We run deep-lane pallet racks, and the forklifts that feed them cost us time and damaged uprights. I want a four-way pallet shuttle: a flat machine that runs on the rack's own rails, slips under a pallet, lifts it, carries it out of the lane and turns off along the main aisle without turning its body. It has to take 1,500 kg. We'd need about 150 a year across our sites, and we run and repair them ourselves, so aim for a build cost of around €16,000. Our mechanics should be able to swap a wheel or a battery with hand tools in half an hour, and to hoist a shuttle with a spreader frame.

The rack is fixed. Pallets are 1,200 mm across the lane and 1,000 mm along it, and their undersides rest 180 mm above the rails. I want at least 10 mm of air when the shuttle passes under, and again between the raised pallet and its ledges. Rail heads are 60 mm wide, centred 886 mm apart in the lanes and 1,080 mm in the aisle, all at one level, with gaps of up to 60 mm where they cross. Upright guide faces stand 966 mm apart in the lanes and 1,160 mm in the aisle. The rack's lifts limit the empty shuttle to 400 kg.

Speed: 1.8 m/s empty and 0.9 m/s loaded, a pallet raised in 3 seconds, and a change between lane and aisle in 6 seconds at worst. If the power fails it must stop within 1 m. The halls run from -10 to 50 °C. It should work four hours on a charge and recharge without anyone touching it.

**Design reasoning**

**What the rack leaves open**

Shuttle and pallet weigh about 1,830 kg, or 18 kN. The pallet's underside fixes the height: the top must lie below 170 mm when down and above 190 mm when up. I put it at 166 mm with a stroke of 35 mm, so it reaches 201 mm.

The guide faces fix the plan. Eight steel rollers near the corners, turning on axes square to the walls, make it 960 x 1,154 mm over their end faces, which leaves 3 mm on each side.

**Two sets of wheels at right angles**

Four steered wheels would need less running gear. But they would have to turn over the crossings, where only a pair of wheels bridges the gaps, and a pair 134 mm apart that turns about its middle has each wheel 47 mm off both rails' centre lines halfway round. The rail heads reach only 30 mm, so the wheels would drop off. So one set of wheels faces along the lane, the other along the aisle, and one set moves up and down.

Single wheels at the corners lose at the crossings: a 130 mm wheel sinks 7 mm into a 60 mm gap. Each corner therefore has a pair, 134 mm apart, so that one wheel stands on the rail while the other is over the gap. That makes eight wheels in each set, at 2.2 kN each. The load hangs outside its two bearings, so the outer one, a 6305, takes 2.2 x 73.5 / 39 = 4.1 kN. It takes 8.3 kN when one wheel carries the pair, against a static rating of 11.6 kN.

**One pair of camshafts for both lifts**

Hydraulic cylinders would fit the height, but they bring a pump, hoses and the risk of oil over stored goods, and we pay for the repairs. Screw jacks need a second drive for the wheels. Two 30 mm shafts along the body do both jobs. Inner cams raise two long strips under the pallet. Cams on the shaft ends push down the two carriers with the aisle wheels, which is why the end set is the moving one.

The shafts have three stations. At 0° the strips are down, at 145° they are up, and at 320° the aisle wheels are down too. Those wheels hang 4 mm above the rail, so the last 31 mm of their stroke raises the body. The cams are round at each station and hold the load without torque.

A strip cam climbs 16.7 mm per radian, so 1,550 kg of pallet and strips asks for 254 N m, or about 280 N m with friction. The wheel change asks for about 310 N m. A 750 W servo gives 2.39 N m x 299 = 715 N m, of which about 530 N m is left after losses. Its 3,000 rpm turn the shafts at 60° a second. A duplex chain keeps the second shaft in step. A stop dog meets a hardened pin 2° beyond either end station.

**Keeping strips and carriers upright**

Each strip lies on a 20 mm beam of S355. With half the payload on its middle it sees about 150 MPa where it is relieved for the spur wheel. Two 25 mm posts guide it in bushes 66 mm apart.

A carrier is harder. Wheels and cams push on it 132 mm apart, which tilts it with about 1.25 kN m. It runs like a fork carriage on four track rollers, which stand 86 mm apart in height and take 1.25 / 0.086 / 2 = 7.3 kN each. Plain slides in their place, with a friction of 0.15, would hold back 4 x 7.3 x 0.15 = 4.4 kN of the cams' 11 kN. Their channels are case-hardened 16MnCr5. Springs push the carrier back up.

**One motor for sixteen wheels**

A motor for each direction would leave one always idle and add a drive and a reducer. The cost aim settles it: one 2 kW servo feeds a 10:1 reducer with two hollow outputs at right angles. Chains run from there to the wheel pairs, and in each pair one pinion turns both wheels. The set in the air spins idly.

At 300 rpm a wheel makes 2.04 m/s. Rolling drag at 2% of the weight is 360 N, or 23 N m at the wheels, against 58 N m rated. The motor's 8 N m spring brake gives 80 N m at the wheels, or 1,230 N, and stops the loaded shuttle from 1 m/s in about 0.75 m.

**Plate, bar and one mould**

At 150 a year, castings would not repay their patterns. The frame is plate, cut by laser, with edges and bores milled in one set-up; dowels put it back in the same place after a repair. The base is 10 mm steel. Walls, side plates and bulkheads are aluminium because of the 400 kg limit: one side plate is 2.8 dm³ before its bores, 8 kg against 22 kg in steel. Gears and cams are case-hardened. Only the tyre has a mould, since we need 2,400 a year; it is polyurethane, moulded onto a turned hub. The small cups and ducts are printed in PA12.

**Power and cables**

Two 24 V, 40 Ah lithium iron phosphate modules in series hold 1.9 kWh and have heaters for the cold halls. Contacts in the underside take the charge. Scanners at both ends and a stop button go to a safety controller, which takes the torque off the drives and lets the spring brakes close, independently of the control board. In the aisle, though, the shuttle runs toward its long sides, where no such scanner looks out for people. Each long side needs one as well before the shuttle is released; their place and cost have to be worked out. The stop button and the two end scanners would fill a safety controller with three inputs, so this one has five and keeps two for the long sides. All motors and sensors sit on the chassis, so no cable crosses a moving joint. Leads to the end walls pass over the carriers in ducts.

**Building it and getting back in**

The lift shafts are threaded with their sprockets, strip cams and pedestals and bolted to the base. Drives, bulkheads and side plates follow, then the carriers from below, chains, bridges, controls, wheels, end walls, strips and covers.

A wheel comes off outward through its arch: two jacking screws push off the cap, and one screw holds the hub. The batteries lift out between the deck rails after six cover screws, four more on each and their leads. Hatches in the long sides reach the lane chains. The lift motor, reducer and pinion come out as one unit, with the lift shaft left in place. Four steel lugs under holes in the deck take M10 eye bolts.

**Check against the brief**

- Payload 1,500 kg: to be tested. Strip beams, wheel bearings and lift drive carry it by calculation; the tyres and an off-centre pallet need a proof load.
- Air under the pallet: met, 14 mm under a flat one. That leaves 4 mm for sag between the ledges, which has to be measured on loaded pallets. Air over the ledges: met, 21 mm, less about 2 mm of beam bend.
- Rails and guides: met in size, with treads centred at 886 and 1,080 mm and 3 mm of play each side, which is little for a bent guide. The corner rollers meet a guide with their end faces, so they rub along it instead of rolling; their wear is to be tested, and if it is too fast they must turn on upright axes.
- Gaps of 60 mm: met in geometry, and in the bearings while no pair carries over a third of the weight (11.6 x 39 / 73.5 = 6.2 kN). Whether an off-centre pallet or uneven rails exceed that has to be worked out; the tyres, which bear double load there, are to be tested.
- Mass: met at 330 kg, with room if the first one weighs 20 kg more.
- Speed: met, 2.04 m/s empty and 1 m/s loaded.
- Raising a pallet: to be timed. It takes 2.4 s at full speed, which leaves 0.6 s for starting, stopping and freeing the brake.
- Lane to aisle: to be timed. It takes 2.9 s loaded and 5.3 s empty, since an empty shuttle must raise its strips first. These are times at full speed; starting, stopping and freeing the brake have to fit into the 0.7 s left.
- Stop without power: 0.75 m loaded plus the brake's delay; to be tested, also empty, where tyre grip sets the limit.
- -10 to 50 °C, four hours on a charge, and charging unattended: to be tested. Four hours allow an average draw of about 380 W from 80% of the battery. The charger and its contacts in the rack aren't in the model yet and have to be designed.
- Wheel or battery in half an hour: to be tested.
- Hoisting: met for a straight pull. If two of the four eye bolts carry everything, each has 165 kg against its 230 kg.
- €16,000: not costed; parts, machining and assembly have to be priced for 150 a year before release. The single travel motor, the shared camshafts and the plate frame serve it.

Three trade-offs remain. The strips stay up while the aisle wheels are down, so the shuttle cannot change direction under a stored pallet, and its top stands 232 mm above the rails in the aisle. A pallet rides there 52 mm above its resting height, and whether the rack has that headroom is still to be asked. The idle wheel set costs some power. And a dead shuttle stands on its brake, so it has to be fetched, not pushed. So that nobody has to climb into a lane for it, the shuttle needs, before it is released, a coupling by which a second one can free its travel brake and tow it to the lane's mouth; the aisle is too narrow to take both. Room for it between the arches of the end walls is still to be found, and pulling and braking the two together has to be tested. The model doesn't yet have this coupling or the scanners on the long sides.

design.py (build123d, millimetres) builds the pieces and their assembly, and ends with product, the parts list, where each made piece names the folder of its shop programs. Its other words: bodies: what moves as one, the first standing still; joins: how the copies of a body hold; joints: a tree, each at 0 in the pose drawn; stops: copies that meet at the end of a range; couples: gears, screws, belts and cables; followers: pushed along until they touch; rolls: how it runs on the floor; springs: their two ends; cables: drawn only; order: each copy with the way it comes from, and how far; show: about six seconds of the product at work; along: threaded on before the wire is fixed; carries: the load of its use; yearly: how many are made in a year; spec: the ratings, loads, sizes and flows of such a product; drives: what moves each axis; tools: tool points with their payload; tolerances: datums, sizes and fits that matter, by piece. Part 1 of 4:

FILE: design.py
"""Four-way pallet shuttle for 1,500 kg: sixteen driven wheels, two lifting strips, cam lift and wheel change."""

import math
from typing import NamedTuple

from build123d import *


# Wall pieces and wheel pieces share one frame: X along the wall, Y up from the floor, Z outward from the wall's face.
# Pieces that lie across the body are drawn for the rear or the right, with X across, Y along and Z up.

# Body
HALF_W, HALF_L = 462, 559
UNDERSIDE, DECK = 18, 165
EDGE_CHAMFER, FOOT_CHAMFER, CORNER_R = 13, 4, 25
SEAM = 0.4
COVER_T = 4
LEDGE = DECK - COVER_T
FLOOR, BASE_T, FOOT_TAP = 24, 10, 18
BASE_LOW = FLOOR - BASE_T
RECESS_D, RECESS_DEPTH = 15, 4.5  # screw heads lie flush in the underside
WALL_T, FAIRING_T = 40, 42
WALL_BACK = HALF_L - WALL_T

# Wheels
WHEEL_D, TREAD_W, TYRE_EDGE = 130, 38, 3
RIM_D, RING_D, RING_PROUD, RING_STEP = 114, 110, 1.5, 3
CAP_D, CAP_FLAT_D, CAP_PROUD, CAP_SPIGOT, CAP_WALL = 98, 80, 5.5, 6, 3
CAP_JACK, CAP_JACK_R = 3, 25  # two screws run into these holes push the cap off
DISH_D, DISH_DEPTH, CAP_PRESS = 96, 16, 0.09
HALF_PAIR = 67
LANE_PAIR, AISLE_PAIR = 327, 280
LANE_Z = WHEEL_D / 2
AISLE_Z = LANE_Z + 4
LANE_ARCH_R, AISLE_ARCH_R, ARCH_CUSP = 69, 68, 107

# Wheel pairs
MODULE, TEETH, BACKLASH, GEAR_W = 2, 35, 0.12, 18
PINION_RISE = math.sqrt((MODULE * TEETH) ** 2 - HALF_PAIR**2)
SHAFT_D, SHOULDER_D, SHOULDER_W = 25, 32, 3
NOSE_D, NOSE_TAPER, GEAR_NOSE = 31, 4, 2  # hubs taper to the face that bears on a bearing's inner ring
# The 6305 beside each wheel takes 4.1 kN at rated load, and 8.3 kN of its static 11.6 where one wheel bridges a rail gap
B6205, B6305, B6206, B608 = (25, 52, 15), (25, 62, 17), (30, 62, 16), (8, 22, 7)
SEAT_PRESS, JOURNAL_PRESS = 0.02, 0.01  # the middle of N7 and of k6; only one ring of a bearing is tight
PLATE_T, LIP, LIP_D, WIDE_LIP_D, END_PLAY = 20, 3, 44, 54, 0.2
PLATE_OUT = -FAIRING_T
PLATE_IN = PLATE_OUT - PLATE_T
HUB_NOSE = PLATE_OUT - LIP
GEAR_OUT = HUB_NOSE - B6305[2]
PINION_OUT = GEAR_OUT + B6205[2]
GEAR_IN = GEAR_OUT - GEAR_NOSE - GEAR_W
SHOULDER_IN = GEAR_IN - SHOULDER_W
AXLE_IN = SHOULDER_IN - B6205[2]
AXLE_OUT = -DISH_DEPTH - 1
CASE_BACK = AXLE_IN - LIP
CASE_HALF, CASE_LOW, CASE_PEAK, CASE_PEAK_HALF, CASE_R = 112, 41, 64, 25, 8
GEAR_ROOM_R = MODULE * (TEETH + 2) / 2 + 1.5
CASE_SCREWS = [(x, y) for x in (-102, 102) for y in (-31, 31)]
CASE_BOLTS = [(-10, -29), (10, -29)]
CASE_DOWELS = [(-45, 44), (45, 44)]
BRACKET_DOWELS = [(-42, -33), (42, -33)]
KEY_W, KEY_H, KEY_SINK, KEY_TOP = 8, 7, 4, 3.3  # DIN 6885 keys for shafts of 25 and 30
END_KEY, SHORT_KEY, LONG_KEY, SPROCKET_KEY, DRIVE_KEY = 16, 18, 25, 45, 70
GEAR_KEY_AT, WHEEL_KEY_AT = (GEAR_OUT + GEAR_IN) / 2, (AXLE_OUT + HUB_NOSE) / 2
WASHER_D, WASHER_T = 38, 6
DOWEL_D, DOWEL_L, FOOT_DOWEL_L, DOWEL_SLOT = 8, 24, 20, 12
DOWEL_SLIP = 8.04  # a dowel is pressed into one piece, and slides into an oversize reamed hole in the other

# Chains
CHAIN_06B = dict(pitch=9.525, roller=6.35, inner=5.72, wide=13.5, high=8.26, rows=(0,), tooth=5.3, teeth=19, tips=62, hub=45, long=22, bore=25, screw=11)
CHAIN_12B = dict(pitch=19.05, roller=12.07, inner=11.68, wide=42.2, high=16.1, rows=(-9.73, 9.73), tooth=10.8, teeth=15, tips=99.8, hub=70, long=50, bore=30, screw=40)
LANE_LINKS, AISLE_LINKS, LIFT_LINKS = 88, 78, 68
SPROCKET_OUT = CASE_BACK - 6
SPROCKET_IN = SPROCKET_OUT - CHAIN_06B["long"]
SPROCKET_AT = (SPROCKET_OUT + SPROCKET_IN) / 2
ROW_GAP = CHAIN_06B["long"] - CHAIN_06B["tooth"]
LANE_SHAFT_Z, AISLE_SHAFT_Z = 110, AISLE_Z
LANE_SHAFT_HALF = HALF_W + PLATE_IN + B6205[2]
AISLE_SHAFT_HALF = HALF_L + SPROCKET_OUT
TENSIONER_D, TENSIONER_WALL = 90, 4
# A polyamide strip lies wherever a slack strand can reach the frame
WEAR_T = 1.5
WEAR_STRIPS = {"Lift wear strip": (360, 45, WEAR_T), "Aisle wear strip": (90, 32, WEAR_T), "Lane wear strip": (32, 260, WEAR_T)}

# Strips and deck
STRIP_X, STRIP_W, STRIP_L, STRIP_T, STRIP_R, STRIP_GAP = 252, 135, 1000, 4, 8, 2.5
STRIP_TOP = DECK + 1
BEAM_X, BEAM_L, BEAM_T, BEAM_WINDOW = (-60, 66), 994, 20, (-40, 44, 365, 474)
BEAM_TOP = STRIP_TOP - STRIP_T
BEAM_LOW = BEAM_TOP - BEAM_T
CLUSTER_SCREWS = [(x, LANE_PAIR + y) for x in (-32, 32) for y in (-14, 14)]
CLUSTER_DOWELS = [(0, LANE_PAIR + y) for y in (-14, 14)]
CLUSTER_D, CLUSTER_MID_D = 16, 13
STRIP_SCREWS = [(x, y) for x in (-53, 53) for y in (-486, 486)] + [(-14, -7), (14, 7)]
COVER_HALF_W = HALF_W - EDGE_CHAMFER - 2
RAIL_X, RIB_X = 168, 335
RAIL_W, RAIL_H, RAIL_PLAY = 20, 15, 0.1
RIB_SPAN, RIB_T, RIB_HALF = (-10, 25), 10, 350
DECK_ROWS = (-LANE_PAIR, 0, LANE_PAIR)
EDGE_SCREW_X, CORNER_SCREW, PLATE_SCREW = 438, (428, 503), (410, 503)
DECK_HOLES, DECK_HOLE_D = [(388, LANE_PAIR), (357, 465)], 14
LUG_SIZE, LUG_SCREWS = (60, 28, 24), (-20, 20)
PALLET_EYE, PALLET_EYE_SIZE = (28, 445), (48, 24)
HANDLE_AT, HANDLE_SIZE, HANDLE_DEPTH = (42, -140), (108, 30), 18

# Lift
# At rated load the shafts need 280 N m to raise the strips and 310 N m to change wheels; a cam roller then bears 5.5 kN at most
LIFT_STROKE, CHANGE_STROKE = 35, 35
LIFT_Z, LIFT_D = 80, 30
STRIP_CAM_R, WHEEL_CAM_R, CAM_W, CAM_STEP, CAM_ROOT_R, CAM_TIP_R = 20, 25, 20, 30, 5, 2
# Degrees of the lift shafts: the strips rise, both cams dwell, the aisle wheels go down, both dwell again
STRIP_RISE, CARRY_AT, CHANGE_START, CHANGE_RISE, LIFT_END = 140, 145, 150, 160, 320
OVERRUN = 2  # past either end station, the stop dog meets its pin
CAM_EASE, CAM_ARC = 20, 10
CAM_ROLLER = dict(d=32, wide=14, stud=12, reach=25, shank=12, flange=18)  # KRV32
TRACK_ROLLER = dict(d=35, wide=18, stud=16, reach=32.5, shank=15.5, flange=21)  # NUKR35
ROLLER_COLLAR = 1
STRIP_ROLLER_Z, WHEEL_ROLLER_Z = LIFT_Z + STRIP_CAM_R + CAM_ROLLER["d"] / 2, LIFT_Z - WHEEL_CAM_R - CAM_ROLLER["d"] / 2
BULKHEAD_Y, BULKHEAD_T = 372, 20
BULKHEAD_OUT = BULKHEAD_Y + BULKHEAD_T
BULKHEAD_MID = BULKHEAD_Y + BULKHEAD_T / 2
BULKHEAD_TOP, UNDER_BEAM = LEDGE - RAIL_H, BEAM_LOW - 2
BESIDE_BEAM = STRIP_X + BEAM_X[0] - 2
EAR_X, EAR_ROOT, EAR_LOW, EAR_DOWEL, EAR_SCREW = 355, 324, 125, 134, 152
CABLE_WAY, FRAME_R = (70, 186, 46, 122), 5.5
SPACER_D, SPACER_W = 38, 4
LIFT_BEARING_Y = BULKHEAD_Y + LIP
STRIP_CAM_Y = 275  # borne here, an evenly loaded beam stays level at its posts within 0.001
WHEEL_CAM_Y = LIFT_BEARING_Y + B6206[2] + SPACER_W
LIFT_HALF = WHEEL_CAM_Y + CAM_W
COLLARS, COLLAR_W, COLLAR_SCREW = {SHAFT_D: 40, LIFT_D: 45}, 16, 8  # DIN 705 A: bore and outside
STATIONS, FLAG_SCREW = {0: -128, CARRY_AT: -108, LIFT_END: -88}, 12  # each has a collar whose screw head passes a switch
LIFT_CHAIN_Y = 80
POST_D, POST_TOP, POST_PRESS, BUSH = 25, 156, 0.03, (25, 28, 20)
BUSH_PLAY, BUSH_PRESS = 0.08, 0.04  # a wrapped bush in an H7 seat
POST_L = POST_TOP - UNDERSIDE
STRIP_POST = (49, 165)
PEDESTAL_T, PEDESTAL_SCREWS, PEDESTAL_PINS = 40, [(-40, 9), (15, -9)], [(-40, -9), (15, 9)]
BLOCK_W, BLOCK_Y, BLOCK_LOW = 88, (STRIP_CAM_Y + CAM_W + ROLLER_COLLAR, 351), 105
STOP_PIN, STOP_PIN_R, STOP_PIN_PRESS = (16, 55), 46, 0.04  # ISO 8734
DOG_HUB_R, DOG_FLANK, DOG_TIP, DOG_W = 24, 16, 50, 48
DOG_Y = STRIP_POST[1] + PEDESTAL_T / 2 + 1

# The spur stage between the lift reducer and the right lift shaft
SPUR_MODULE, SPUR_TEETH, SPUR_SHIFT, SPUR_BACKLASH, SPUR_W, SPUR_Y = 3, (24, 41), 0.5, 0.15, 32, -50
SPUR_HUB_D, SPUR_HUB_L, SPUR_SET_SCREW = 50, 76, 58
SPUR_CENTRES, SPUR_RISE = SPUR_MODULE * sum(SPUR_TEETH) / 2, 3
SPUR_TILT = math.degrees(math.asin(SPUR_RISE / SPUR_CENTRES))
SPUR_PIT, SPUR_RELIEF = (68, 38, 8), (44, 38, 3)  # room for the wheel's tips in the base and in the beam
PLANET_X, PLANET_Z = STRIP_X - SPUR_CENTRES * math.cos(math.radians(SPUR_TILT)), LIFT_Z + SPUR_RISE
PLANET = dict(d=115, long=152, pilot=80, spigot=4, circle=100, screw=8, collar=40, shoulder=16, shaft=32, key=10)
MOUNT_HALF, MOUNT_T, MOUNT_L, MOUNT_FOOT = 47, 15, 50, 15
MOUNT_Y = SPUR_Y - PLANET["shoulder"]
MOUNT_SCREWS, MOUNT_PINS = [(x, y) for x in (-37, 37) for y in (22, 42)], [(-20, 32), (20, 32)]

# Carriers
# Wheels and cams tilt a loaded carrier with 1.25 kN m. Like a fork carriage, it runs with two channels on four track rollers, at 7.3 kN each
CARRIER_HALF, CARRIER_TOP, CARRIER_WAIST, CARRIER_WINDOW = AISLE_PAIR + CASE_HALF, 126, 46, (-44, 44, 70, 106)
CARRIER_FACE = HALF_L + PLATE_IN
MAST_AT, MAST_SIZE, MAST_ROW, MAST_PITCH, MAST_PIN = (87, 476), (50, 40), 466, 14, 484
MAST_SIDE, MAST_BACK = MAST_AT[0] + MAST_SIZE[0] / 2, MAST_AT[1] - MAST_SIZE[1] / 2
TRACK_Y, TRACK_ZS, TRACK_PLAY, TRACK_R = 481.5, (36, 122), 0.2, 1
CHANNEL_X, CHANNEL_FLOOR, CHANNEL_Z = (MAST_SIDE + ROLLER_COLLAR, 167), 133, (FLOOR, LEDGE - 1)
CHANNEL_RIB, CHANNEL_HEAD, CHANNEL_REBATE, CHANNEL_RELIEF = (141, 503), (CARRIER_TOP + 1, 511), (145, 474), 4.5
CHANNEL_SCREWS = [(155, z) for z in (44, 66, 88, 110)]
SHOE_SIZE, SHOE_Z, SHOE_SCREWS, SHOE_PLAY = (28, 42), 79, (-11, 11), 0.3  # shoes take the cams' side thrust
SPRING_XS, SPRING_D, SPRING_WIRE, SPRING_COILS, SPRING_FREE, SPRING_SEAT = (-22, 22), 36, 4, 12, 140, 2
SPRING_L = CARRIER_TOP - FLOOR + 2 * SPRING_SEAT
SPRING_PLATE_HALF, SPRING_PLATE_T = 46, 8
BRACKET_HALF, BRACKET_LOW, BRACKET_TOP, BRACKET_T, BRACKET_EASE = 50, -45, -19, 40, (26, 7)  # its ends fall away under the chain
BRIDGE_HALF, BRIDGE_WAIST, BRIDGE_END, BRIDGE_SCREWS = 152, MAST_BACK - 4, WALL_BACK - 2, (-132, -60, 60, 132)
HAND_HOLE = (-60, 60, 396, 424)
DUCT_X, DUCT_Y, DUCT_H, DUCT_WALL, DUCT_SCREWS = (CHANNEL_X[1] + 2, BESIDE_BEAM), (424, BRIDGE_END), 12, 1.5, [(160, 431), (160, 445)]

# End walls
NOTCH_HALF, NOTCH_LOW, NOTCH_T, NOTCH_R = 102, 103, 26, 3
SCAN_Y, SCAN_SLOT, SCAN_HALF, SCAN_GROOVE, BLOCK_CHAMFER = 127, 6, 92, 5, 6
SCANNER_ROOM, SCANNER_MID = (40, 46), 129
WINDOW_AT, WINDOW_SIZE, WINDOW_R, WINDOW_DEPTH, PANE_T = (434, 97), (26, 54), 5, 5, 3
LIGHTS, LIGHT_H, LIGHT_WALL = [(161, 155.5, 62), (280, 155.5, 62), (366, 156.5, 108)], 5, 14
LIGHT_ROOM, BAR_X, BAR_SECTION, BAR_TOP, BAR_BACK = (106, 434, 143), (110, 430), (20, 10), 160, -37
BAR_SCREWS = [(116, -23), (255, -23), (271, -23), (290, -23), (413, -22), (423, -32)]
BAR_LUG = (230, 345, -53)  # the lug lies under the narrow ends of the deck covers
WALL_SCREW, ARCH_HOLE = (411, 123), (AISLE_PAIR, 123)
SEAM_R, WALL_SEAM_X = 0.75, 263
BLOCK_PINHOLES, BLOCK_PINHOLE_D = [(x, -19) for x in (-88, 0, 88)], 4
CORNER_BOLT_ZS, CORNER_BOLT_YS = (83, 125), (508, 530)
CORNER_PLATE, CORNER_SKIN = (497, 538, 72, 135, 8), 6
CORNER_ROOM, CORNER_DEPTH = (420, 66, 150), 20
PANEL_ROOM, PANEL_T = (138, 26, 97), 10
LEAD_GROOVE, LEAD_MOUTH, LEAD_DEPTH = (114, 134), (DUCT_X[1], 135.5), 16
ANTENNA_AT, POWER_AT, STOP_AT, PORT_AT = (-105, 59), (-46, 59), (17, 59), (89, 52)
STOP_HOLE, STOP_NOTCH, STOP_SPOT_D, STOP_PANEL = 22.3, (3.2, 24.1), 36, 4  # mounting hole to IEC 60947-5-1
PORT_SIZE, PORT_DEPTH = (66, 45), 24
SERVICE_SIZE, SERVICE_SCREWS, SERVICE_LEAD = (36, 28, 19), (-12, 12), 8
ROLLER_D, ROLLER_W, ROLLER_OUT, ROLLER_Z, END_ROLLER_X, SIDE_ROLLER_X = 40, 16.5, 18, 33, 427, 475
ROLLER_SLEEVE, ROLLER_PRESS = 6, 0.01  # the bearing's seat has the tolerance M6
CIRCLIP = dict(groove=23, slot=1.1, thick=1, wide=2.5, lug=4.2, hole=2, gap=5.1)  # DIN 472, 22 x 1

# Long sides
HATCH_HALF, HATCH_TOP, HATCH_T, HATCH_FLANGE = 143, 143, 3, 38.5
HATCH_SLOTS = [(3, 116, 136), (1.5, 40, 50)]
SIDE_BAR_SCREWS, SILL_LEG, SILL_T, CLEAT_SIZE = (-110, 110), 25, 3, (50, 8, 30)
SIDE_EYE, SIDE_EYE_SIZE = (174, 49), (6, 25)
FAIRING_SCREW = (LANE_PAIR, 127)
FAIRING_BACK_SCREWS = [(165, 150), (450, 150)]
FAIRING_ROOM, SIDE_EYE_ROOM, SIDE_EYE_FLOOR = (472, 60, 150), (186, 22, 100), -16
SIDE_HUB_Y, END_HUB_Z, HUB_SIZE = 58, 124, (120, 30, 22)

# Drives and controls
TRAVEL_BOX, TRAVEL_INPUT = (-165, 45, -38, 54, 138), (-105, 76)
TRAVEL_MOTOR = dict(square=100, long=195, pilot=95, circle=115, screw=8, flange=12, bolt=25)
LIFT_MOTOR = dict(square=80, long=150, pilot=70, circle=90, screw=6, flange=10, bolt=20)
TRAVEL_RATIO, LIFT_RATIO = 10, 175
MOTOR_SHAFT_D, MOTOR_SHAFT_L, MOTOR_KEY = 19, 35, 6
TERMINAL_BOX, TERMINAL_AT, ENCODER_PLUG, ENCODER_L = (30, 18, 36), 46, (22, 12, 18), 24
BATTERY_AT, BATTERY_SIZE, BATTERY_STEP, BATTERY_POLES, POLE_R, POLE_H = (86, 240), (136, 260, 132), (36, 20), [(-25, -112), (25, -112)], 8, 4
POLE_Z, POLE_FUSE = FLOOR + BATTERY_SIZE[2] - BATTERY_STEP[1] + POLE_H, (22, 22, 10)
TRAY_Y, TRAY_X, TRAY_DEEP, TRAY_ARM, TRAY_T, STANDOFF_L = -319, (-190, 94), 100, (-50, -40), 5, 60
TRAY_TOP = FLOOR + STANDOFF_L + TRAY_T
TRAY_LEGS = [(-170, TRAY_Y + y) for y in (-22, 22)] + [(x, y) for x in (-42, 86) for y in (-263, -140)]
# Cables cross the lift chain on a guard, the lane chains from a post, and the carriers in ducts
TIE_POST_L, GUARD_T, GUARD_Y, GUARD_TONGUE = 115, 2, (42, 108), (54, 124, -30)
GUARD_LEGS, TIE_POSTS = [(x, y) for x in (-178, 178) for y in (49, 113)], [(-315, -40), (315, 40)]
BOARD_AT, BOARD_SIZE, BOARD_LIFT = (-111, TRAY_Y), (150, 96, 1.6), 12
BOARD_HOLES = [(x, s * y) for x, y in ((-70, 43), (-4, 27), (70, 43)) for s in (-1, 1)]
SENSOR_SIZE, PALLET_SENSOR_SIZE = (48, 16, 18), (130, 20, 16)
HOLE_SENSORS = [(-378, 120), (378, 120)]
# Units with a flange at each end: where they stand, and length, width and height
TRAY_UNITS = {"Safety controller": ((32, TRAY_Y), (96, 106, 30)), "Travel servo drive": ((-9, -205), (100, 78, 38)), "Lift servo drive": ((63, -205), (100, 56, 32)),
              "Fuse block": ((72, -82), (84, 40, 30)), "Main contactor": ((16, -82), (76, 32, 44)), "Precharge unit": ((-34, -82), (76, 24, 28))}
FLOOR_UNITS = {"Control supply": ((-122, TRAY_Y), (100, 64, 30)), "Wireless client": ((-52, TRAY_Y), (96, 56, 24)),
               "RFID reader": ((52, TRAY_Y), (92, 56, 22)), "Charging contact": ((46, -110), (100, 64, 20))}
UNIT_EAR, UNIT_EAR_T = 10, 3

# Screws: pitch, clearance hole, counterbore, cap head, button head and countersunk head
PITCH = {3: 0.5, 4: 0.7, 5: 0.8, 6: 1, 8: 1.25, 10: 1.5, 12: 1.5, 16: 1.5}
CLEAR = {3: 3.4, 4: 4.5, 5: 5.5, 6: 6.6, 8: 9, 10: 11}
COUNTERBORE = {5: 10, 6: 11, 8: 14, 10: 17}
CAP_HEAD = {3: 5.5, 4: 7, 5: 8.5, 6: 10, 8: 13, 10: 16}
BUTTON_HEAD = {3: 5.7, 4: 7.6, 5: 9.5, 6: 10.5, 8: 14}
SUNK_HEAD = {5: 11.2, 6: 13.44, 8: 17.92}
LEAD_IN = 0.5

UP, DOWN, RIGHT, LEFT, AHEAD, BACK = (0, 0, 1), (0, 0, -1), (1, 0, 0), (-1, 0, 0), (0, 1, 0), (0, -1, 0)
LOW = (Align.CENTER, Align.CENTER, Align.MIN)
HIGH = (Align.CENTER, Align.CENTER, Align.MAX)
SIDES = (-1, 1)


class Holes(NamedTuple):
    """A pattern of like holes. kind: drill, clear, tap, ream, bore, seat, counterbore or countersink; d is the screw's size where one goes in."""

    kind: str
    d: float
    at: list
    way: tuple
    depth: float
    through: bool = True
    sunk: float = 0


def level(points, z):
    return [(x, y, z) for x, y in points]


def both(points):
    """The points and their mirror images across X = 0."""
    return [(s * p[0], *p[1:]) for s in SIDES for p in points]


def ends(points):
    """The points and their mirror images across Y = 0."""
    return [(p[0], s * p[1], *p[2:]) for s in SIDES for p in points]


def mouths(holes):
    return [Location(Plane(p, z_dir=-Vector(holes.way))) for p in holes.at]


def drill(table):
    """Cuts a table of holes into the part that is being built."""
    for h in table.values():
        r = (CLEAR[h.d] if h.kind in ("clear", "counterbore", "countersink") else h.d) / 2
        with Locations(*mouths(h)):
            Cylinder(r, h.depth, align=HIGH, mode=Mode.SUBTRACT)
            if h.kind == "tap" and not h.through:
                Cylinder(r - PITCH[h.d] / 2, h.depth + 2 * PITCH[h.d], align=HIGH, mode=Mode.SUBTRACT)
            if h.kind == "ream" and not h.through:
                Cylinder(r - 0.1, h.depth + 1, align=HIGH, mode=Mode.SUBTRACT)
            if h.kind == "counterbore":
                Cylinder(COUNTERBORE[h.d] / 2, h.sunk, align=HIGH, mode=Mode.SUBTRACT)
            if h.kind == "countersink":
                Cone(r, SUNK_HEAD[h.d] / 2, SUNK_HEAD[h.d] / 2 - r, align=HIGH, mode=Mode.SUBTRACT)
            if h.kind in ("seat", "ream"):
                Cone(r, r + LEAD_IN, LEAD_IN, align=HIGH, mode=Mode.SUBTRACT)


def window(x0, x1, y0, y1, r):
    """A rectangle with round corners, between its limits."""
    with BuildSketch(mode=Mode.PRIVATE) as s:
        with Locations(((x0 + x1) / 2, (y0 + y1) / 2)):
            if r:
                RectangleRounded(abs(x1 - x0), abs(y1 - y0), r)
            else:
                Rectangle(abs(x1 - x0), abs(y1 - y0))
    return s.sketch


def about(at, size, r, more=0):
    return window(at[0] - size[0] / 2 - more, at[0] + size[0] / 2 + more, at[1] - size[1] / 2 - more, at[1] + size[1] / 2 + more, r)


def slot(at, long, wide, rotation=0):
    with BuildSketch(mode=Mode.PRIVATE) as s:
        with Locations(at):
            SlotOverall(long, wide, rotation=rotation)
    return s.sketch


def outline(points, r=0):
    """A polygon with all its corners rounded."""
    with BuildSketch(mode=Mode.PRIVATE) as s:
        with BuildLine():
            Polyline(*points, close=True)
        make_face()
        if r:
            fillet(s.vertices(), r)
    return s.sketch


def raise_from(sketch, z0, z1, mode=Mode.ADD):
    extrude(Pos(0, 0, z0) * sketch, amount=abs(z1 - z0), dir=(0, 0, 1 if z1 > z0 else -1), mode=mode)


def pocket(sketch, z0, z1):
    raise_from(sketch, z0, z1, Mode.SUBTRACT)


def turn(profile, mode=Mode.ADD):
    """Revolves a half section of (radius, z) points about Z."""
    revolve(Plane.XZ * outline(profile), Axis.Z, mode=mode)


def shaft_keyway(d, z, long):
    extrude(Plane((d / 2 - KEY_SINK, 0, z), x_dir=UP, z_dir=RIGHT) * slot((0, 0), long, KEY_W), amount=d, dir=RIGHT, mode=Mode.SUBTRACT)


def hub_keyway(d, z0, z1, wide=KEY_W):
    pocket(window(0, d / 2 + KEY_TOP, -wide / 2, wide / 2, 0), z0, z1)


def polar(r, degrees):
    return r * math.cos(math.radians(degrees)), r * math.sin(math.radians(degrees))


# ---------------------------------------------------------------- wheels

def arch_sketch(middle, axle, r):
    with BuildSketch(mode=Mode.PRIVATE) as s:
        with Locations((middle - HALF_PAIR, axle), (middle + HALF_PAIR, axle)):
            Circle(r)
        add(window(middle - HALF_PAIR - r, middle + HALF_PAIR + r, 0, axle, 0))
        add(window(middle - HALF_PAIR, middle + HALF_PAIR, 0, ARCH_CUSP, 0))
    return s.sketch


HUB_OUTSIDE = [(RING_D / 2 - 1, RING_PROUD), (RING_D / 2, RING_PROUD - 1), (RING_D / 2, -RING_STEP), (RIM_D / 2, -RING_STEP), (RIM_D / 2, -TREAD_W),
               (NOSE_D / 2 + NOSE_TAPER, -TREAD_W), (NOSE_D / 2 + NOSE_TAPER, HUB_NOSE + NOSE_TAPER), (NOSE_D / 2, HUB_NOSE)]
HUB_INSIDE = [(DISH_D / 2 + LEAD_IN, RING_PROUD), (DISH_D / 2, RING_PROUD - LEAD_IN), (DISH_D / 2, -DISH_DEPTH), (SHAFT_D / 2, -DISH_DEPTH), (SHAFT_D / 2, HUB_NOSE + LEAD_IN), (SHAFT_D / 2 + LEAD_IN, HUB_NOSE)]


def make_wheel_hub():  # the rim is knurled to key the tyre; it is drawn plain
    with BuildPart() as hub:
        turn(HUB_OUTSIDE + HUB_INSIDE[::-1])
        hub_keyway(SHAFT_D, HUB_NOSE, -DISH_DEPTH)
    return hub.part


def make_tyre():
    with BuildPart() as tyre:
        turn([(RING_D / 2, 0), (WHEEL_D / 2, 0), (WHEEL_D / 2, -TREAD_W), (RIM_D / 2, -TREAD_W), (RIM_D / 2, -RING_STEP), (RING_D / 2, -RING_STEP)])
        fillet([e for e in tyre.edges().filter_by(GeomType.CIRCLE) if e.radius > RIM_D / 2 + 1], TYRE_EDGE)
    return tyre.part


CAP_END = RING_PROUD - CAP_SPIGOT
CAP_OUTSIDE = [(CAP_FLAT_D / 2, CAP_PROUD), (CAP_D / 2, RING_PROUD + 1), (CAP_D / 2, RING_PROUD), ((DISH_D + CAP_PRESS) / 2, RING_PROUD),
               ((DISH_D + CAP_PRESS) / 2, CAP_END + LEAD_IN), (DISH_D / 2 - LEAD_IN, CAP_END)]
CAP_INSIDE = [(DISH_D / 2 - CAP_WALL, CAP_END), (DISH_D / 2 - CAP_WALL, 0), (0, 0)]
CAP_HOLES = {"jacking": Holes("tap", CAP_JACK, [(0, s * CAP_JACK_R, CAP_PROUD) for s in SIDES], DOWN, CAP_PROUD)}


def make_wheel_cap():
    with BuildPart() as cap:
        turn([(0, CAP_PROUD), *CAP_OUTSIDE, *CAP_INSIDE])
        drill(CAP_HOLES)
    return cap.part


def stub_profile(outer, inner):
    """An axle or pinion shaft, from its outer end inward: one diameter, with the shoulder between gear and inner bearing."""
    r, big = (SHAFT_D + JOURNAL_PRESS) / 2, SHOULDER_D / 2
    return [(r - LEAD_IN, outer), (r, outer - LEAD_IN), (r, GEAR_IN), (big, GEAR_IN), (big, SHOULDER_IN), (r, SHOULDER_IN), (r, inner + LEAD_IN), (r - LEAD_IN, inner)]


AXLE_KEYS = [(GEAR_KEY_AT, SHORT_KEY), (WHEEL_KEY_AT, LONG_KEY)]
AXLE_HOLES = {"end": Holes("tap", 8, [(0, 0, AXLE_OUT)], DOWN, 16, False)}
PINION_KEYS = [(GEAR_KEY_AT, SHORT_KEY), (SPROCKET_AT, SHORT_KEY)]


def make_axle():
    with BuildPart() as axle:
        turn([(0, AXLE_OUT), *stub_profile(AXLE_OUT, AXLE_IN), (0, AXLE_IN)])
        for z, long in AXLE_KEYS:
            shaft_keyway(SHAFT_D, z, long)
        drill(AXLE_HOLES)
    return axle.part


def make_pinion_shaft():
    with BuildPart() as shaft:
        turn([(0, PINION_OUT), *stub_profile(PINION_OUT, SPROCKET_IN), (0, SPROCKET_IN)])
        for z, long in PINION_KEYS:
            shaft_keyway(SHAFT_D, z, long)
    return shaft.part


def tip_radius(module, teeth, shift=0):
    return module * (teeth / 2 + 1 + shift)


def gear_sketch(module, teeth, backlash, shift=0):
    """Involute teeth of 20 degrees, one of them on +X."""
    pitch, angle, tip = module * teeth / 2, math.radians(20), tip_radius(module, teeth, shift)
    base, root, thick = pitch * math.cos(angle), tip - 2.25 * module, module * (math.pi / 2 + 2 * shift * math.tan(angle)) - backlash
    involute = lambda a: math.tan(a) - a
    half = lambda r: math.degrees(thick / (2 * pitch) + involute(angle) - involute(math.acos(base / max(r, base))))
    with BuildSketch(mode=Mode.PRIVATE) as s:
        with BuildLine():
            for k in range(teeth):
                at, step = k * 360 / teeth, 360 / teeth
                for side in SIDES:
                    ThreePointArc(*[polar(r, at + side * half(r)) for r in (root, tip - module, tip)])
                Line(polar(tip, at - half(tip)), polar(tip, at + half(tip)))
                Line(polar(root, at + half(root)), polar(root, at + step - half(root)))
        make_face()
    return s.sketch


def make_gear():
    with BuildPart() as gear:
        raise_from(gear_sketch(MODULE, TEETH, BACKLASH), GEAR_IN, GEAR_IN + GEAR_W)
        with Locations((0, 0, GEAR_OUT)):
            Cone(NOSE_D / 2 + GEAR_NOSE, NOSE_D / 2, GEAR_NOSE, align=HIGH)
        drill({"bore": Holes("seat", SHAFT_D, [(0, 0, GEAR_IN)], UP, GEAR_OUT - GEAR_IN)})
        hub_keyway(SHAFT_D, GEAR_IN, GEAR_OUT)
    return gear.part


END_WASHER_HOLES = {"screw": Holes("countersink", 8, [(0, 0, WASHER_T)], DOWN, WASHER_T)}


def make_end_washer():
    with BuildPart() as washer:
        Cylinder(WASHER_D / 2, WASHER_T, align=LOW)
        chamfer(washer.edges().sort_by(Axis.Z)[-1], LEAD_IN)
        drill(END_WASHER_HOLES)
    return washer.part


PAIR_AXES = [(-HALF_PAIR, 0), (HALF_PAIR, 0), (0, PINION_RISE)]
CASE_T = PLATE_IN - CASE_BACK
CASE_HOLES = {
    "lips": Holes("bore", LIP_D, level(PAIR_AXES, AXLE_IN - END_PLAY), DOWN, LIP - END_PLAY),
    "bearings": Holes("seat", B6205[1], level(PAIR_AXES, SHOULDER_IN), DOWN, B6205[2] + END_PLAY, False),
    "dowels": Holes("ream", DOWEL_SLIP, level(CASE_DOWELS, PLATE_IN), DOWN, DOWEL_L / 2 + 1, False),
    "screws": Holes("counterbore", 8, level(CASE_SCREWS, CASE_BACK), UP, CASE_T, sunk=9),
    "bolts": Holes("clear", 10, level(CASE_BOLTS, CASE_BACK), UP, CASE_T),
    "bracket dowels": Holes("ream", DOWEL_D, level(BRACKET_DOWELS, CASE_BACK), UP, DOWEL_L / 2, False)}


def case_sketch():
    return outline([(-CASE_HALF, -CASE_LOW), (CASE_HALF, -CASE_LOW), (CASE_HALF, CASE_LOW), (CASE_PEAK_HALF, CASE_PEAK), (-CASE_PEAK_HALF, CASE_PEAK), (-CASE_HALF, CASE_LOW)], CASE_R)


def gear_room_sketch():
    with BuildSketch(mode=Mode.PRIVATE) as s:
        with Locations(*PAIR_AXES):
            Circle(GEAR_ROOM_R)
        fillet(s.vertices().filter_by(lambda v: 1 < abs(v.X) < HALF_PAIR and min(abs(v.Y), abs(v.Y - PINION_RISE)) > 0.1), 2)
    return s.sketch


def make_gear_case():
    with BuildPart() as case:
        raise_from(case_sketch(), CASE_BACK, PLATE_IN)
        pocket(gear_room_sketch(), PLATE_IN, SHOULDER_IN)
        drill(CASE_HOLES)
    return case.part


def pair_holes(middle, axle):
    """What a side plate or carrier plate has for its two wheel pairs."""
    spread = lambda points, z=PLATE_IN: [(s * middle + x, axle + y, z) for s in SIDES for x, y in points]
    axles, pinion = PAIR_AXES[:2], PAIR_AXES[2:]
    return {"lips": Holes("bore", WIDE_LIP_D, spread(axles, HUB_NOSE), UP, LIP),
            "bearings": Holes("seat", B6305[1], spread(axles), UP, B6305[2], False),
            "pinion lips": Holes("bore", LIP_D, spread(pinion, PINION_OUT), UP, PLATE_OUT - PINION_OUT),
            "pinion bearings": Holes("seat", B6205[1], spread(pinion), UP, B6205[2], False),
            "dowels": Holes("ream", DOWEL_D, spread(CASE_DOWELS), UP, DOWEL_L / 2, False),
            "case screws": Holes("tap", 8, spread(CASE_SCREWS), UP, PLATE_T),
            "case bolts": Holes("tap", 10, spread(CASE_BOLTS), UP, PLATE_T)}


ROLLER_IN = ROLLER_OUT - ROLLER_W
ROLLER_SEAT = ROLLER_SLEEVE + B608[2]
ROLLER_OUTSIDE = [(ROLLER_D / 2 - 1.5, ROLLER_OUT), (ROLLER_D / 2, ROLLER_OUT - 1.5), (ROLLER_D / 2, ROLLER_IN + 1), (ROLLER_D / 2 - 1, ROLLER_IN)]
ROLLER_INSIDE = [(B608[1] / 2 + LEAD_IN, ROLLER_IN), ((B608[1] - ROLLER_PRESS) / 2, ROLLER_IN + LEAD_IN), ((B608[1] - ROLLER_PRESS) / 2, ROLLER_SEAT), (8, ROLLER_SEAT), (8, ROLLER_OUT)]


def make_corner_roller():
    with BuildPart() as roller:
        turn(ROLLER_OUTSIDE + ROLLER_INSIDE)
        with Locations((0, 0, ROLLER_SLEEVE)):
            Cylinder(CIRCLIP["groove"] / 2, CIRCLIP["slot"], align=HIGH, mode=Mode.SUBTRACT)
    return roller.part


# ---------------------------------------------------------------- frame

def unit_ears(at, size):
    return [(at[0], at[1] + s * (size[0] - UNIT_EAR) / 2) for s in SIDES]


def sensor_ears(at):
    return unit_ears(at, SENSOR_SIZE)


def under_pedestals(points):
    """Where holes in a pedestal's foot fall on the base."""
    return [(side * (STRIP_X + x), end * STRIP_POST[1] - side * z) for side in SIDES for end in SIDES for x, z in points]


SIDE_PLATE_X = HALF_W + PLATE_OUT - PLATE_T / 2
SIDE_FEET, BULKHEAD_FEET, BULKHEAD_PINS = (-356, -170, 0, 170, 356), (-320, -200, -45, 45, 200, 320), (-290, 290)
PEDESTAL_FEET, PEDESTAL_DOWELS = under_pedestals(PEDESTAL_SCREWS), under_pedestals(PEDESTAL_PINS)
MAST_FEET, MAST_DOWELS = both([(MAST_AT[0], MAST_ROW)]), both([(MAST_AT[0] + s * MAST_PITCH, MAST_ROW) for s in SIDES])
TRAVEL_FEET = [(x, y) for x in (TRAVEL_BOX[0] + 14, TRAVEL_BOX[1] - 12) for y in (TRAVEL_BOX[2] + 26, TRAVEL_BOX[3] - 16)]
LIFT_FEET, LIFT_DOWELS = ([(PLANET_X + x, MOUNT_Y + y) for x, y in points] for points in (MOUNT_SCREWS, MOUNT_PINS))
BATTERY_EARS = both(ends([(BATTERY_SIZE[0] / 2 - 8, BATTERY_SIZE[1] / 2 - 8)]))
SWITCH_EARS = [(x - STRIP_X, y) for y in STATIONS.values() for _, x in sensor_ears((0, 0))]
FRAME_FEET = both([(SIDE_PLATE_X, y) for y in SIDE_FEET]) + ends([(x, BULKHEAD_MID) for x in BULKHEAD_FEET] + MAST_FEET) + PEDESTAL_FEET + TRAVEL_FEET + LIFT_FEET
FRAME_DOWELS = ends([(BULKHEAD_PINS[0], BULKHEAD_MID)] + MAST_DOWELS) + PEDESTAL_DOWELS + LIFT_DOWELS
LEG_FEET = TRAY_LEGS + GUARD_LEGS + TIE_POSTS
DRAINS = both(ends([(380, 270), (380, 60), (230, 350), (100, 200), (52, 484)]))  # the router holds the plate by them
BASE_HOLES = {
    "frame": Holes("clear", 8, level(FRAME_FEET, FLOOR), DOWN, BASE_T),
    "head recesses": Holes("bore", RECESS_D, level(FRAME_FEET + LEG_FEET, BASE_LOW), UP, RECESS_DEPTH, False),
    "drains": Holes("drill", 8, level(DRAINS, FLOOR), DOWN, BASE_T),
    "dowels": Holes("ream", DOWEL_D, level(FRAME_DOWELS, FLOOR), DOWN, BASE_T),
    "strip posts": Holes("drill", POST_D + 3, level(under_pedestals([(STRIP_POST[0], 0)]), FLOOR), DOWN, BASE_T),
    "legs": Holes("clear", 6, level(LEG_FEET, FLOOR), DOWN, BASE_T),
    "springs": Holes("bore", SPRING_D + 1, level(ends([(x, MAST_AT[1]) for x in SPRING_XS]), FLOOR), DOWN, SPRING_SEAT, False),
    "battery": Holes("tap", 6, level(both([(BATTERY_AT[0] + x, BATTERY_AT[1] + y) for x, y in BATTERY_EARS]), FLOOR), DOWN, BASE_T),
    "units": Holes("tap", 4, level([p for unit in FLOOR_UNITS.values() for p in unit_ears(*unit)], FLOOR), DOWN, BASE_T),
    "sensors": Holes("tap", 3, level([p for at in HOLE_SENSORS for p in sensor_ears(at)] + SWITCH_EARS, FLOOR), DOWN, BASE_T)}
READER_WINDOW = (44, 60)
BASE_WINDOWS = [(FLOOR_UNITS["RFID reader"][0], READER_WINDOW), (FLOOR_UNITS["Charging contact"][0], (54, 66)), *[(at, (12, 24)) for at in HOLE_SENSORS]]


def base_sketch():
    neck, head, throat, tip = WEAR_STRIPS["Aisle wear strip"][0] / 2, MAST_SIDE - 1, MAST_BACK, MAST_BACK + MAST_SIZE[1]
    quarter = [(HALF_W + PLATE_OUT, BULKHEAD_OUT), (neck, BULKHEAD_OUT), (neck, throat), (head, throat), (head, tip)]
    half = quarter + [(-x, y) for x, y in quarter[::-1]]
    with BuildSketch(mode=Mode.PRIVATE) as s:
        add(outline(half + [(-x, -y) for x, y in half], 6))
        for at, size in BASE_WINDOWS:
            add(about(at, size, 4), mode=Mode.SUBTRACT)
    return s.sketch


def spur_room(size, x):
    return about((x, SPUR_Y + SPUR_W / 2), size, 4.5)


def dowel_slots():
    """A bulkhead's second dowel only squares it to the base."""
    return [slot(at, DOWEL_SLOT, DOWEL_SLIP) for at in ends([(BULKHEAD_PINS[1], BULKHEAD_MID)])]


def make_base_plate():
    with BuildPart() as base:
        raise_from(base_sketch(), BASE_LOW, FLOOR)
        pocket(spur_room(SPUR_PIT, STRIP_X), FLOOR, FLOOR - SPUR_PIT[2])
        for sketch in dowel_slots():
            pocket(sketch, FLOOR, BASE_LOW)
        drill(BASE_HOLES)
    return base.part


LINTEL_SCREW_Y, SILL_SCREW_Y, LUG_SCREW_Y = 152, 31, LEDGE - LUG_SIZE[1] / 2
HUB_EARS = (-55, 55)
SIDE_PLATE_HOLES = {
    **pair_holes(LANE_PAIR, LANE_Z),
    "lane lip": Holes("bore", LIP_D, [(0, LANE_SHAFT_Z, PLATE_IN + B6205[2] + END_PLAY)], UP, PLATE_T - B6205[2] - END_PLAY),
    "lane bearing": Holes("seat", B6205[1] - SEAT_PRESS, [(0, LANE_SHAFT_Z, PLATE_IN)], UP, B6205[2] + END_PLAY, False),
    "fairing back": Holes("clear", 6, level(both(FAIRING_BACK_SCREWS), PLATE_IN), UP, PLATE_T),
    "fairing": Holes("tap", 6, level(both([FAIRING_SCREW]), PLATE_IN), UP, PLATE_T),
    "lintel": Holes("clear", 6, [(x, LINTEL_SCREW_Y, PLATE_IN) for x in SIDE_BAR_SCREWS], UP, PLATE_T),
    "sill": Holes("tap", 6, [(x, SILL_SCREW_Y, PLATE_OUT) for x in SIDE_BAR_SCREWS], DOWN, PLATE_T),
    "hub": Holes("tap", 4, [(x, SIDE_HUB_Y, PLATE_OUT) for x in HUB_EARS], DOWN, 10, False),
    "ears": Holes("counterbore", 8, level(both([(BULKHEAD_MID, EAR_SCREW)]), PLATE_OUT), DOWN, PLATE_T, sunk=9),
    "lugs": Holes("counterbore", 8, level(both([(LANE_PAIR + x, LUG_SCREW_Y) for x in LUG_SCREWS]), PLATE_OUT), DOWN, PLATE_T, sunk=9),
    "ear dowels": Holes("ream", DOWEL_SLIP, level(both([(BULKHEAD_MID, EAR_DOWEL)]), PLATE_IN), UP, DOWEL_L / 2 + 1, False),
    "feet": Holes("tap", 8, [(x, FLOOR, PLATE_OUT - PLATE_T / 2) for x in SIDE_FEET], AHEAD, FOOT_TAP, False),
    "cover": Holes("tap", 5, both([(PLATE_SCREW[1], LEDGE, PLATE_SCREW[0] - HALF_W)]), BACK, 12, False),
    "front": Holes("tap", 5, [(-WALL_BACK, WALL_SCREW[1], WALL_SCREW[0] - HALF_W)], RIGHT, 14, False),
    "rear": Holes("tap", 5, [(WALL_BACK, WALL_SCREW[1], WALL_SCREW[0] - HALF_W)], LEFT, 14, False)}


def side_plate_sketch():
    with BuildSketch(mode=Mode.PRIVATE) as s:
        add(window(-WALL_BACK, WALL_BACK, FLOOR, LEDGE, 0))
        for side in SIDES:
            add(window(side * 40, side * 136, 80, 135, 12), mode=Mode.SUBTRACT)  # reach the chains from the hatch
    return s.sketch


def make_side_plate():
    with BuildPart() as plate:
        raise_from(side_plate_sketch(), PLATE_IN, PLATE_OUT)
        drill(SIDE_PLATE_HOLES)
    return plate.part


LUG_HOLES = {"eye bolt": Holes("tap", 10, [(0, LEDGE, DECK_HOLES[0][0] - HALF_W)], BACK, LUG_SIZE[1]),
             "screws": Holes("tap", 8, [(x, LUG_SCREW_Y, PLATE_IN) for x in LUG_SCREWS], DOWN, LUG_SIZE[2])}


def make_lifting_lug():  # takes an eye bolt DIN 580 M10 through the hole in the deck
    with BuildPart() as lug:
        raise_from(about((0, LUG_SCREW_Y), LUG_SIZE, 0), PLATE_IN, PLATE_IN - LUG_SIZE[2])
        drill(LUG_HOLES)
    return lug.part


# The bulkhead's Z runs outward from its inner face.
BULKHEAD_HALF = HALF_W + PLATE_IN
BULKHEAD_HOLES = {
    "lift lips": Holes("bore", WIDE_LIP_D, level(both([(STRIP_X, LIFT_Z)]), LIP - END_PLAY), DOWN, LIP - END_PLAY),
    "lift bearings": Holes("seat", B6206[1] - SEAT_PRESS, level(both([(STRIP_X, LIFT_Z)]), BULKHEAD_T), DOWN, BULKHEAD_T - LIP + END_PLAY, False),
    "aisle lip": Holes("bore", LIP_D, [(0, AISLE_SHAFT_Z, BULKHEAD_T - B6205[2] - END_PLAY)], DOWN, BULKHEAD_T - B6205[2] - END_PLAY),
    "aisle bearing": Holes("seat", B6205[1] - SEAT_PRESS, [(0, AISLE_SHAFT_Z, BULKHEAD_T)], DOWN, B6205[2] + END_PLAY, False),
    "hub": Holes("tap", 4, [(x, END_HUB_Z, BULKHEAD_T) for x in HUB_EARS], DOWN, 10, False),
    "feet": Holes("tap", 8, [(x, FLOOR, BULKHEAD_T / 2) for x in BULKHEAD_FEET], AHEAD, FOOT_TAP, False),
    "foot dowels": Holes("ream", DOWEL_D, [(x, FLOOR, BULKHEAD_T / 2) for x in BULKHEAD_PINS], AHEAD, BASE_T + 1, False),
    "bridge": Holes("tap", 8, [(x, BULKHEAD_TOP, BULKHEAD_T / 2) for x in BRIDGE_SCREWS], BACK, 16, False),
    "rails": Holes("tap", 6, both([(RAIL_X, BULKHEAD_TOP, BULKHEAD_T / 2)]), BACK, 12, False),
    **{f"{name} ear": Holes("tap", 8, [(s * BULKHEAD_HALF, EAR_SCREW, BULKHEAD_T / 2)], (-s, 0, 0), 16, False) for name, s in (("left", -1), ("right", 1))},
    **{f"{name} dowel": Holes("ream", DOWEL_D, [(s * BULKHEAD_HALF, EAR_DOWEL, BULKHEAD_T / 2)], (-s, 0, 0), DOWEL_L / 2 + 1, False) for name, s in (("left", -1), ("right", 1))}}


def round_corners(sketch, corners, r):
    """Rounds the corners of a sketch in the making that lie at these points."""
    fillet([sketch.vertices().sort_by_distance((*p, 0))[0] for p in corners], r)


def bulkhead_sketch():
    armpit, notch = (EAR_X, EAR_LOW), [(EAR_ROOT, UNDER_BEAM), (BESIDE_BEAM - 2, UNDER_BEAM)]
    half = [(EAR_X, FLOOR), armpit, (BULKHEAD_HALF, EAR_LOW), (BULKHEAD_HALF, LEDGE), (EAR_ROOT, LEDGE), *notch, (notch[1][0], BULKHEAD_TOP)]
    with BuildSketch(mode=Mode.PRIVATE) as s:
        add(outline(half + [(-x, y) for x, y in half[::-1]]))
        round_corners(s, both([armpit, *notch]), FRAME_R)
        for side in SIDES:
            add(window(side * CABLE_WAY[0], side * CABLE_WAY[1], *CABLE_WAY[2:], 14), mode=Mode.SUBTRACT)
    return s.sketch


def make_bulkhead():
    with BuildPart() as bulkhead:
        raise_from(bulkhead_sketch(), 0, BULKHEAD_T)
        drill(BULKHEAD_HOLES)
    return bulkhead.part


BRIDGE_HOLES = {
    "post dowels": Holes("ream", DOWEL_SLIP, both([(MAST_AT[0], MAST_PIN, BULKHEAD_TOP)]), UP, FOOT_DOWEL_L / 2 + 1, False),
    "sensor": Holes("tap", 3, both([((PALLET_SENSOR_SIZE[0] - UNIT_EAR) / 2, PALLET_EYE[1], BULKHEAD_TOP)]), UP, 8, False),
    "ducts": Holes("tap", 4, level(both(DUCT_SCREWS), BULKHEAD_TOP), UP, 8, False),
    "post screws": Holes("counterbore", 8, level(MAST_DOWELS, LEDGE), DOWN, RAIL_H, sunk=8.5),
    "screws": Holes("counterbore", 8, [(x, BULKHEAD_MID, LEDGE) for x in BRIDGE_SCREWS], DOWN, RAIL_H, sunk=8.5)}

def bridge_sketch():
    """Loaded carriers push their posts' tops inward. The milled shoulders pass that to the deck rails, which drop in between them."""
    half = [(BRIDGE_HALF, BULKHEAD_Y), (BRIDGE_HALF, BULKHEAD_OUT), (BESIDE_BEAM, BULKHEAD_OUT), (BESIDE_BEAM, BRIDGE_WAIST), (MAST_SIDE - 1, BRIDGE_WAIST), (MAST_SIDE - 1, BRIDGE_END)]
    with BuildSketch(mode=Mode.PRIVATE) as s:
        add(outline(half + [(-x, y) for x, y in half[::-1]], FRAME_R))
        add(about((0, PALLET_EYE[1]), (2 * PALLET_EYE[0] + PALLET_EYE_SIZE[0], PALLET_EYE_SIZE[1]), 4), mode=Mode.SUBTRACT)
        add(window(*HAND_HOLE, 8), mode=Mode.SUBTRACT)  # over the hub's plugs
    return s.sketch


def make_post_bridge():
    with BuildPart() as bridge:
        raise_from(bridge_sketch(), BULKHEAD_TOP, LEDGE)
        drill(BRIDGE_HOLES)
    return bridge.part


RAIL_HALF = BULKHEAD_OUT - RAIL_PLAY
RAIL_HOLES = {"cover": Holes("tap", 5, [(0, y, LEDGE) for y in DECK_ROWS], DOWN, RAIL_H),
              "screws": Holes("counterbore", 6, ends([(0, BULKHEAD_MID, LEDGE)]), DOWN, RAIL_H, sunk=7)}
RIB_HOLES = {"cover": RAIL_HOLES["cover"]._replace(depth=RIB_T)}


def deck_bar(span, half, thick, holes):
    with BuildPart() as bar:
        raise_from(window(*span, -half, half, 0), LEDGE - thick, LEDGE)
        drill(holes)
    return bar.part


def make_deck_rail():  # a strut from bridge to bridge
    return deck_bar((-RAIL_W / 2, RAIL_W / 2), RAIL_HALF, RAIL_H, RAIL_HOLES)


def make_cover_rib():  # roofs the lane chains, and comes off with the outer cover
    return deck_bar(RIB_SPAN, RIB_HALF, RIB_T, RIB_HOLES)


# ---------------------------------------------------------------- shafts, cams and guides

LANE_KEYS = [(s * (HALF_W + SPROCKET_AT), SHORT_KEY) for s in SIDES] + [((TRAVEL_BOX[0] + TRAVEL_BOX[1]) / 2, DRIVE_KEY)]
AISLE_KEYS = [(s * (HALF_L + SPROCKET_AT), SHORT_KEY) for s in SIDES] + [(-(TRAVEL_BOX[2] + TRAVEL_BOX[3]) / 2, DRIVE_KEY)]
# A lift shaft's Z points to the front. Both shafts have the keyways for spur wheel and stop dog, so that they are alike.
DUPLEX_GAP = CHAIN_12B["rows"][1] - CHAIN_12B["rows"][0]
LIFT_SPROCKET_AT = -LIFT_CHAIN_Y + (DUPLEX_GAP + CHAIN_12B["tooth"] - CHAIN_12B["long"]) / 2
SPUR_KEY_AT, DOG_KEY_AT = SPUR_HUB_L / 2 - SPUR_Y - SPUR_W, -DOG_Y - DOG_W / 2
CAM_KEYS = [(s * (STRIP_CAM_Y + CAM_W / 2), SHORT_KEY) for s in SIDES]
OPEN_KEYWAYS = [(s * LIFT_HALF, 2 * CAM_W) for s in SIDES]
LIFT_KEYS = [(LIFT_SPROCKET_AT, SPROCKET_KEY), (SPUR_KEY_AT, DRIVE_KEY), (DOG_KEY_AT, SPROCKET_KEY), *CAM_KEYS, *OPEN_KEYWAYS]
LIFT_SHAFT_HOLES = {"front": Holes("tap", 8, [(0, 0, LIFT_HALF)], DOWN, 16, False), "rear": Holes("tap", 8, [(0, 0, -LIFT_HALF)], UP, 16, False)}
POST_HOLES = {"top": Holes("tap", 8, [(0, 0, POST_L)], DOWN, 16, False)}


def keyed_shaft(d, half, keys, holes):
    with BuildPart() as shaft:
        Cylinder(d / 2, 2 * half)
        chamfer(shaft.edges().filter_by(GeomType.CIRCLE), LEAD_IN)
        for z, long in keys:
            shaft_keyway(d, z, long)
        drill(holes)
    return shaft.part


def make_lane_shaft():
    return keyed_shaft(SHAFT_D, LANE_SHAFT_HALF, LANE_KEYS, {})


def make_aisle_shaft():
    return keyed_shaft(SHAFT_D, AISLE_SHAFT_HALF, AISLE_KEYS, {})


def make_lift_shaft():
    return keyed_shaft(LIFT_D, LIFT_HALF, LIFT_KEYS, LIFT_SHAFT_HOLES)


def make_guide_post():
    with BuildPart() as post:
        Cylinder(POST_D / 2, POST_L, align=LOW)
        chamfer(post.edges().filter_by(GeomType.CIRCLE), LEAD_IN)
        drill(POST_HOLES)
    return post.part


def cam_flank(base, first, turned, rise, stroke):
    """The point that the roller touches so many degrees into the rise: an even climb, eased in and out."""
    rate, left = stroke / (rise - CAM_EASE), rise - turned
    if turned < CAM_EASE:
        high = rate * turned**2 / (2 * CAM_EASE)
    elif left < CAM_EASE:
        high = stroke - rate * left**2 / (2 * CAM_EASE)
    else:
        high = rate * (turned - CAM_EASE / 2)
    roller = CAM_ROLLER["d"] / 2
    r, slope = base + roller + high, math.degrees(rate) * min(1, turned / CAM_EASE, left / CAM_EASE)
    return Vector(polar(r, first - turned)) - Vector(polar(roller, first - turned + math.degrees(math.atan2(slope, r))))


def cam_sketch(base, follower, start, rise, stroke):
    """Base circle until start, the rise, a dwell on the nose, and a step that the stop dog keeps the roller from."""
    nose, first = base + stroke, follower - start
    last, step = first - rise, follower - 360 + CAM_STEP
    with BuildSketch(mode=Mode.PRIVATE) as s:
        with BuildLine():
            ThreePointArc(*[polar(base, a) for a in (step + 360, (step + 360 + first) / 2, first)])
            for turned in range(0, rise, CAM_ARC):
                ThreePointArc(*[cam_flank(base, first, turned + k * CAM_ARC / 2, rise, stroke) for k in range(3)])
            ThreePointArc(*[polar(nose, a) for a in (last, (last + step) / 2, step)])
            Line(polar(nose, step), polar(base, step))
        make_face()
        fillet(s.vertices().sort_by_distance((*polar(base, step), 0))[0], CAM_ROOT_R)
        fillet(s.vertices().sort_by_distance((*polar(nose, step), 0))[0], CAM_TIP_R)
    return s.sketch


STRIP_CAM, WHEEL_CAM = (STRIP_CAM_R, 90, 0, STRIP_RISE, LIFT_STROKE), (WHEEL_CAM_R, -90, CHANGE_START, CHANGE_RISE, CHANGE_STROKE)
CAM_HOLES = {"bore": Holes("seat", LIFT_D, [(0, 0, CAM_W)], DOWN, CAM_W)}


def plate_cam(law):
    with BuildPart() as cam:
        raise_from(cam_sketch(*law), 0, CAM_W)
        drill(CAM_HOLES)
        hub_keyway(LIFT_D, 0, CAM_W)
    return cam.part


def make_strip_cam():
    return plate_cam(STRIP_CAM)


def make_wheel_cam():
    return plate_cam(WHEEL_CAM)


def set_screw_hole(r, z):
    """From a hub's outside down onto its key."""
    return Holes("tap", 6, [(r, 0, z)], LEFT, r - LIFT_D / 2 - KEY_TOP)


DOG_HOLES = {"bore": Holes("seat", LIFT_D, [(0, 0, DOG_W)], DOWN, DOG_W), "set screw": set_screw_hole(DOG_HUB_R, DOG_W / 2)}


def dog_sketch():
    """One flank of the arm meets the pin above the shaft OVERRUN before the first station, the other as far past the last."""
    half = (360 - LIFT_END) / 2 - OVERRUN
    normal = math.radians(half) + math.acos((DOG_FLANK + STOP_PIN[0] / 2) / STOP_PIN_R)
    flank = [(x, (DOG_FLANK - x * math.cos(normal)) / math.sin(normal)) for x in (0, DOG_TIP)]
    with BuildSketch(mode=Mode.PRIVATE) as s:
        Circle(DOG_HUB_R)
        add(Rot(0, 0, 90 + half + OVERRUN) * outline(flank + [(x, -y) for x, y in flank[::-1]], 3))
        fillet(s.vertices().filter_by(lambda v: v.Y > 1 and math.hypot(v.X, v.Y) < DOG_HUB_R + 1), 11)
    return s.sketch


def make_stop_dog():
    with BuildPart() as dog:
        raise_from(dog_sketch(), 0, DOG_W)
        drill(DOG_HOLES)
        hub_keyway(LIFT_D, 0, DOG_W)
    return dog.part


SPUR_PINION, SPUR_WHEEL = ((SPUR_MODULE, teeth, SPUR_BACKLASH, shift) for teeth, shift in zip(SPUR_TEETH, (SPUR_SHIFT, -SPUR_SHIFT)))
SPUR_WHEEL_HOLES = {"set screw": set_screw_hole(SPUR_HUB_D / 2, SPUR_SET_SCREW)}


def make_spur_pinion():
    with BuildPart() as pinion:
        raise_from(gear_sketch(*SPUR_PINION), 0, SPUR_W)
        drill({"bore": Holes("seat", PLANET["shaft"], [(0, 0, 0)], UP, SPUR_W)})
        hub_keyway(PLANET["shaft"], 0, SPUR_W, PLANET["key"])
    return pinion.part


def make_spur_wheel():
    with BuildPart() as wheel:
        raise_from(gear_sketch(*SPUR_WHEEL), 0, SPUR_W)
        Cylinder(SPUR_HUB_D / 2, SPUR_HUB_L, align=LOW)
        drill({"bore": Holes("seat", LIFT_D, [(0, 0, 0)], UP, SPUR_HUB_L), **SPUR_WHEEL_HOLES})
        hub_keyway(LIFT_D, 0, SPUR_HUB_L)
    return wheel.part


def flange_screws(unit):
    return [polar(unit["circle"] / 2, 45 + 90 * k) for k in range(4)]


# The mount's Z runs along the reducer's axis from its flange, and Y up.
MOUNT_SOLE = FLOOR - PLANET_Z
MOUNT_HOLES = {"pilot": Holes("seat", PLANET["pilot"], [(0, 0, 0)], UP, MOUNT_T),
               "flange": Holes("counterbore", PLANET["screw"], level(flange_screws(PLANET), MOUNT_T), DOWN, MOUNT_T, sunk=8.5),
               "feet": Holes("tap", 8, [(x, MOUNT_SOLE, z) for x, z in MOUNT_SCREWS], AHEAD, MOUNT_FOOT),
               "dowels": Holes("ream", DOWEL_SLIP, [(x, MOUNT_SOLE, z) for x, z in MOUNT_PINS], AHEAD, MOUNT_FOOT)}


def mount_sketch():
    return window(-MOUNT_HALF, MOUNT_HALF, MOUNT_SOLE, MOUNT_HALF, 3)


def mount_step():
    return window(-MOUNT_HALF - 12, MOUNT_HALF + 12, MOUNT_SOLE + MOUNT_FOOT, MOUNT_HALF + 6, 11)


def make_reducer_mount():
    with BuildPart() as mount:
        raise_from(mount_sketch(), 0, MOUNT_L)
        pocket(mount_step(), MOUNT_L, MOUNT_T)
        drill(MOUNT_HOLES)
    return mount.part


CAM_SPACER, ROLLER_SPACER = (LIFT_D + 0.2, SPACER_D, SPACER_W), (8.2, 12, ROLLER_SLEEVE)


def ring(bore, outside, wide):
    with BuildPart() as part:
        Cylinder(outside / 2, wide, align=LOW)
        Cylinder(bore / 2, wide, align=LOW, mode=Mode.SUBTRACT)
    return part.part
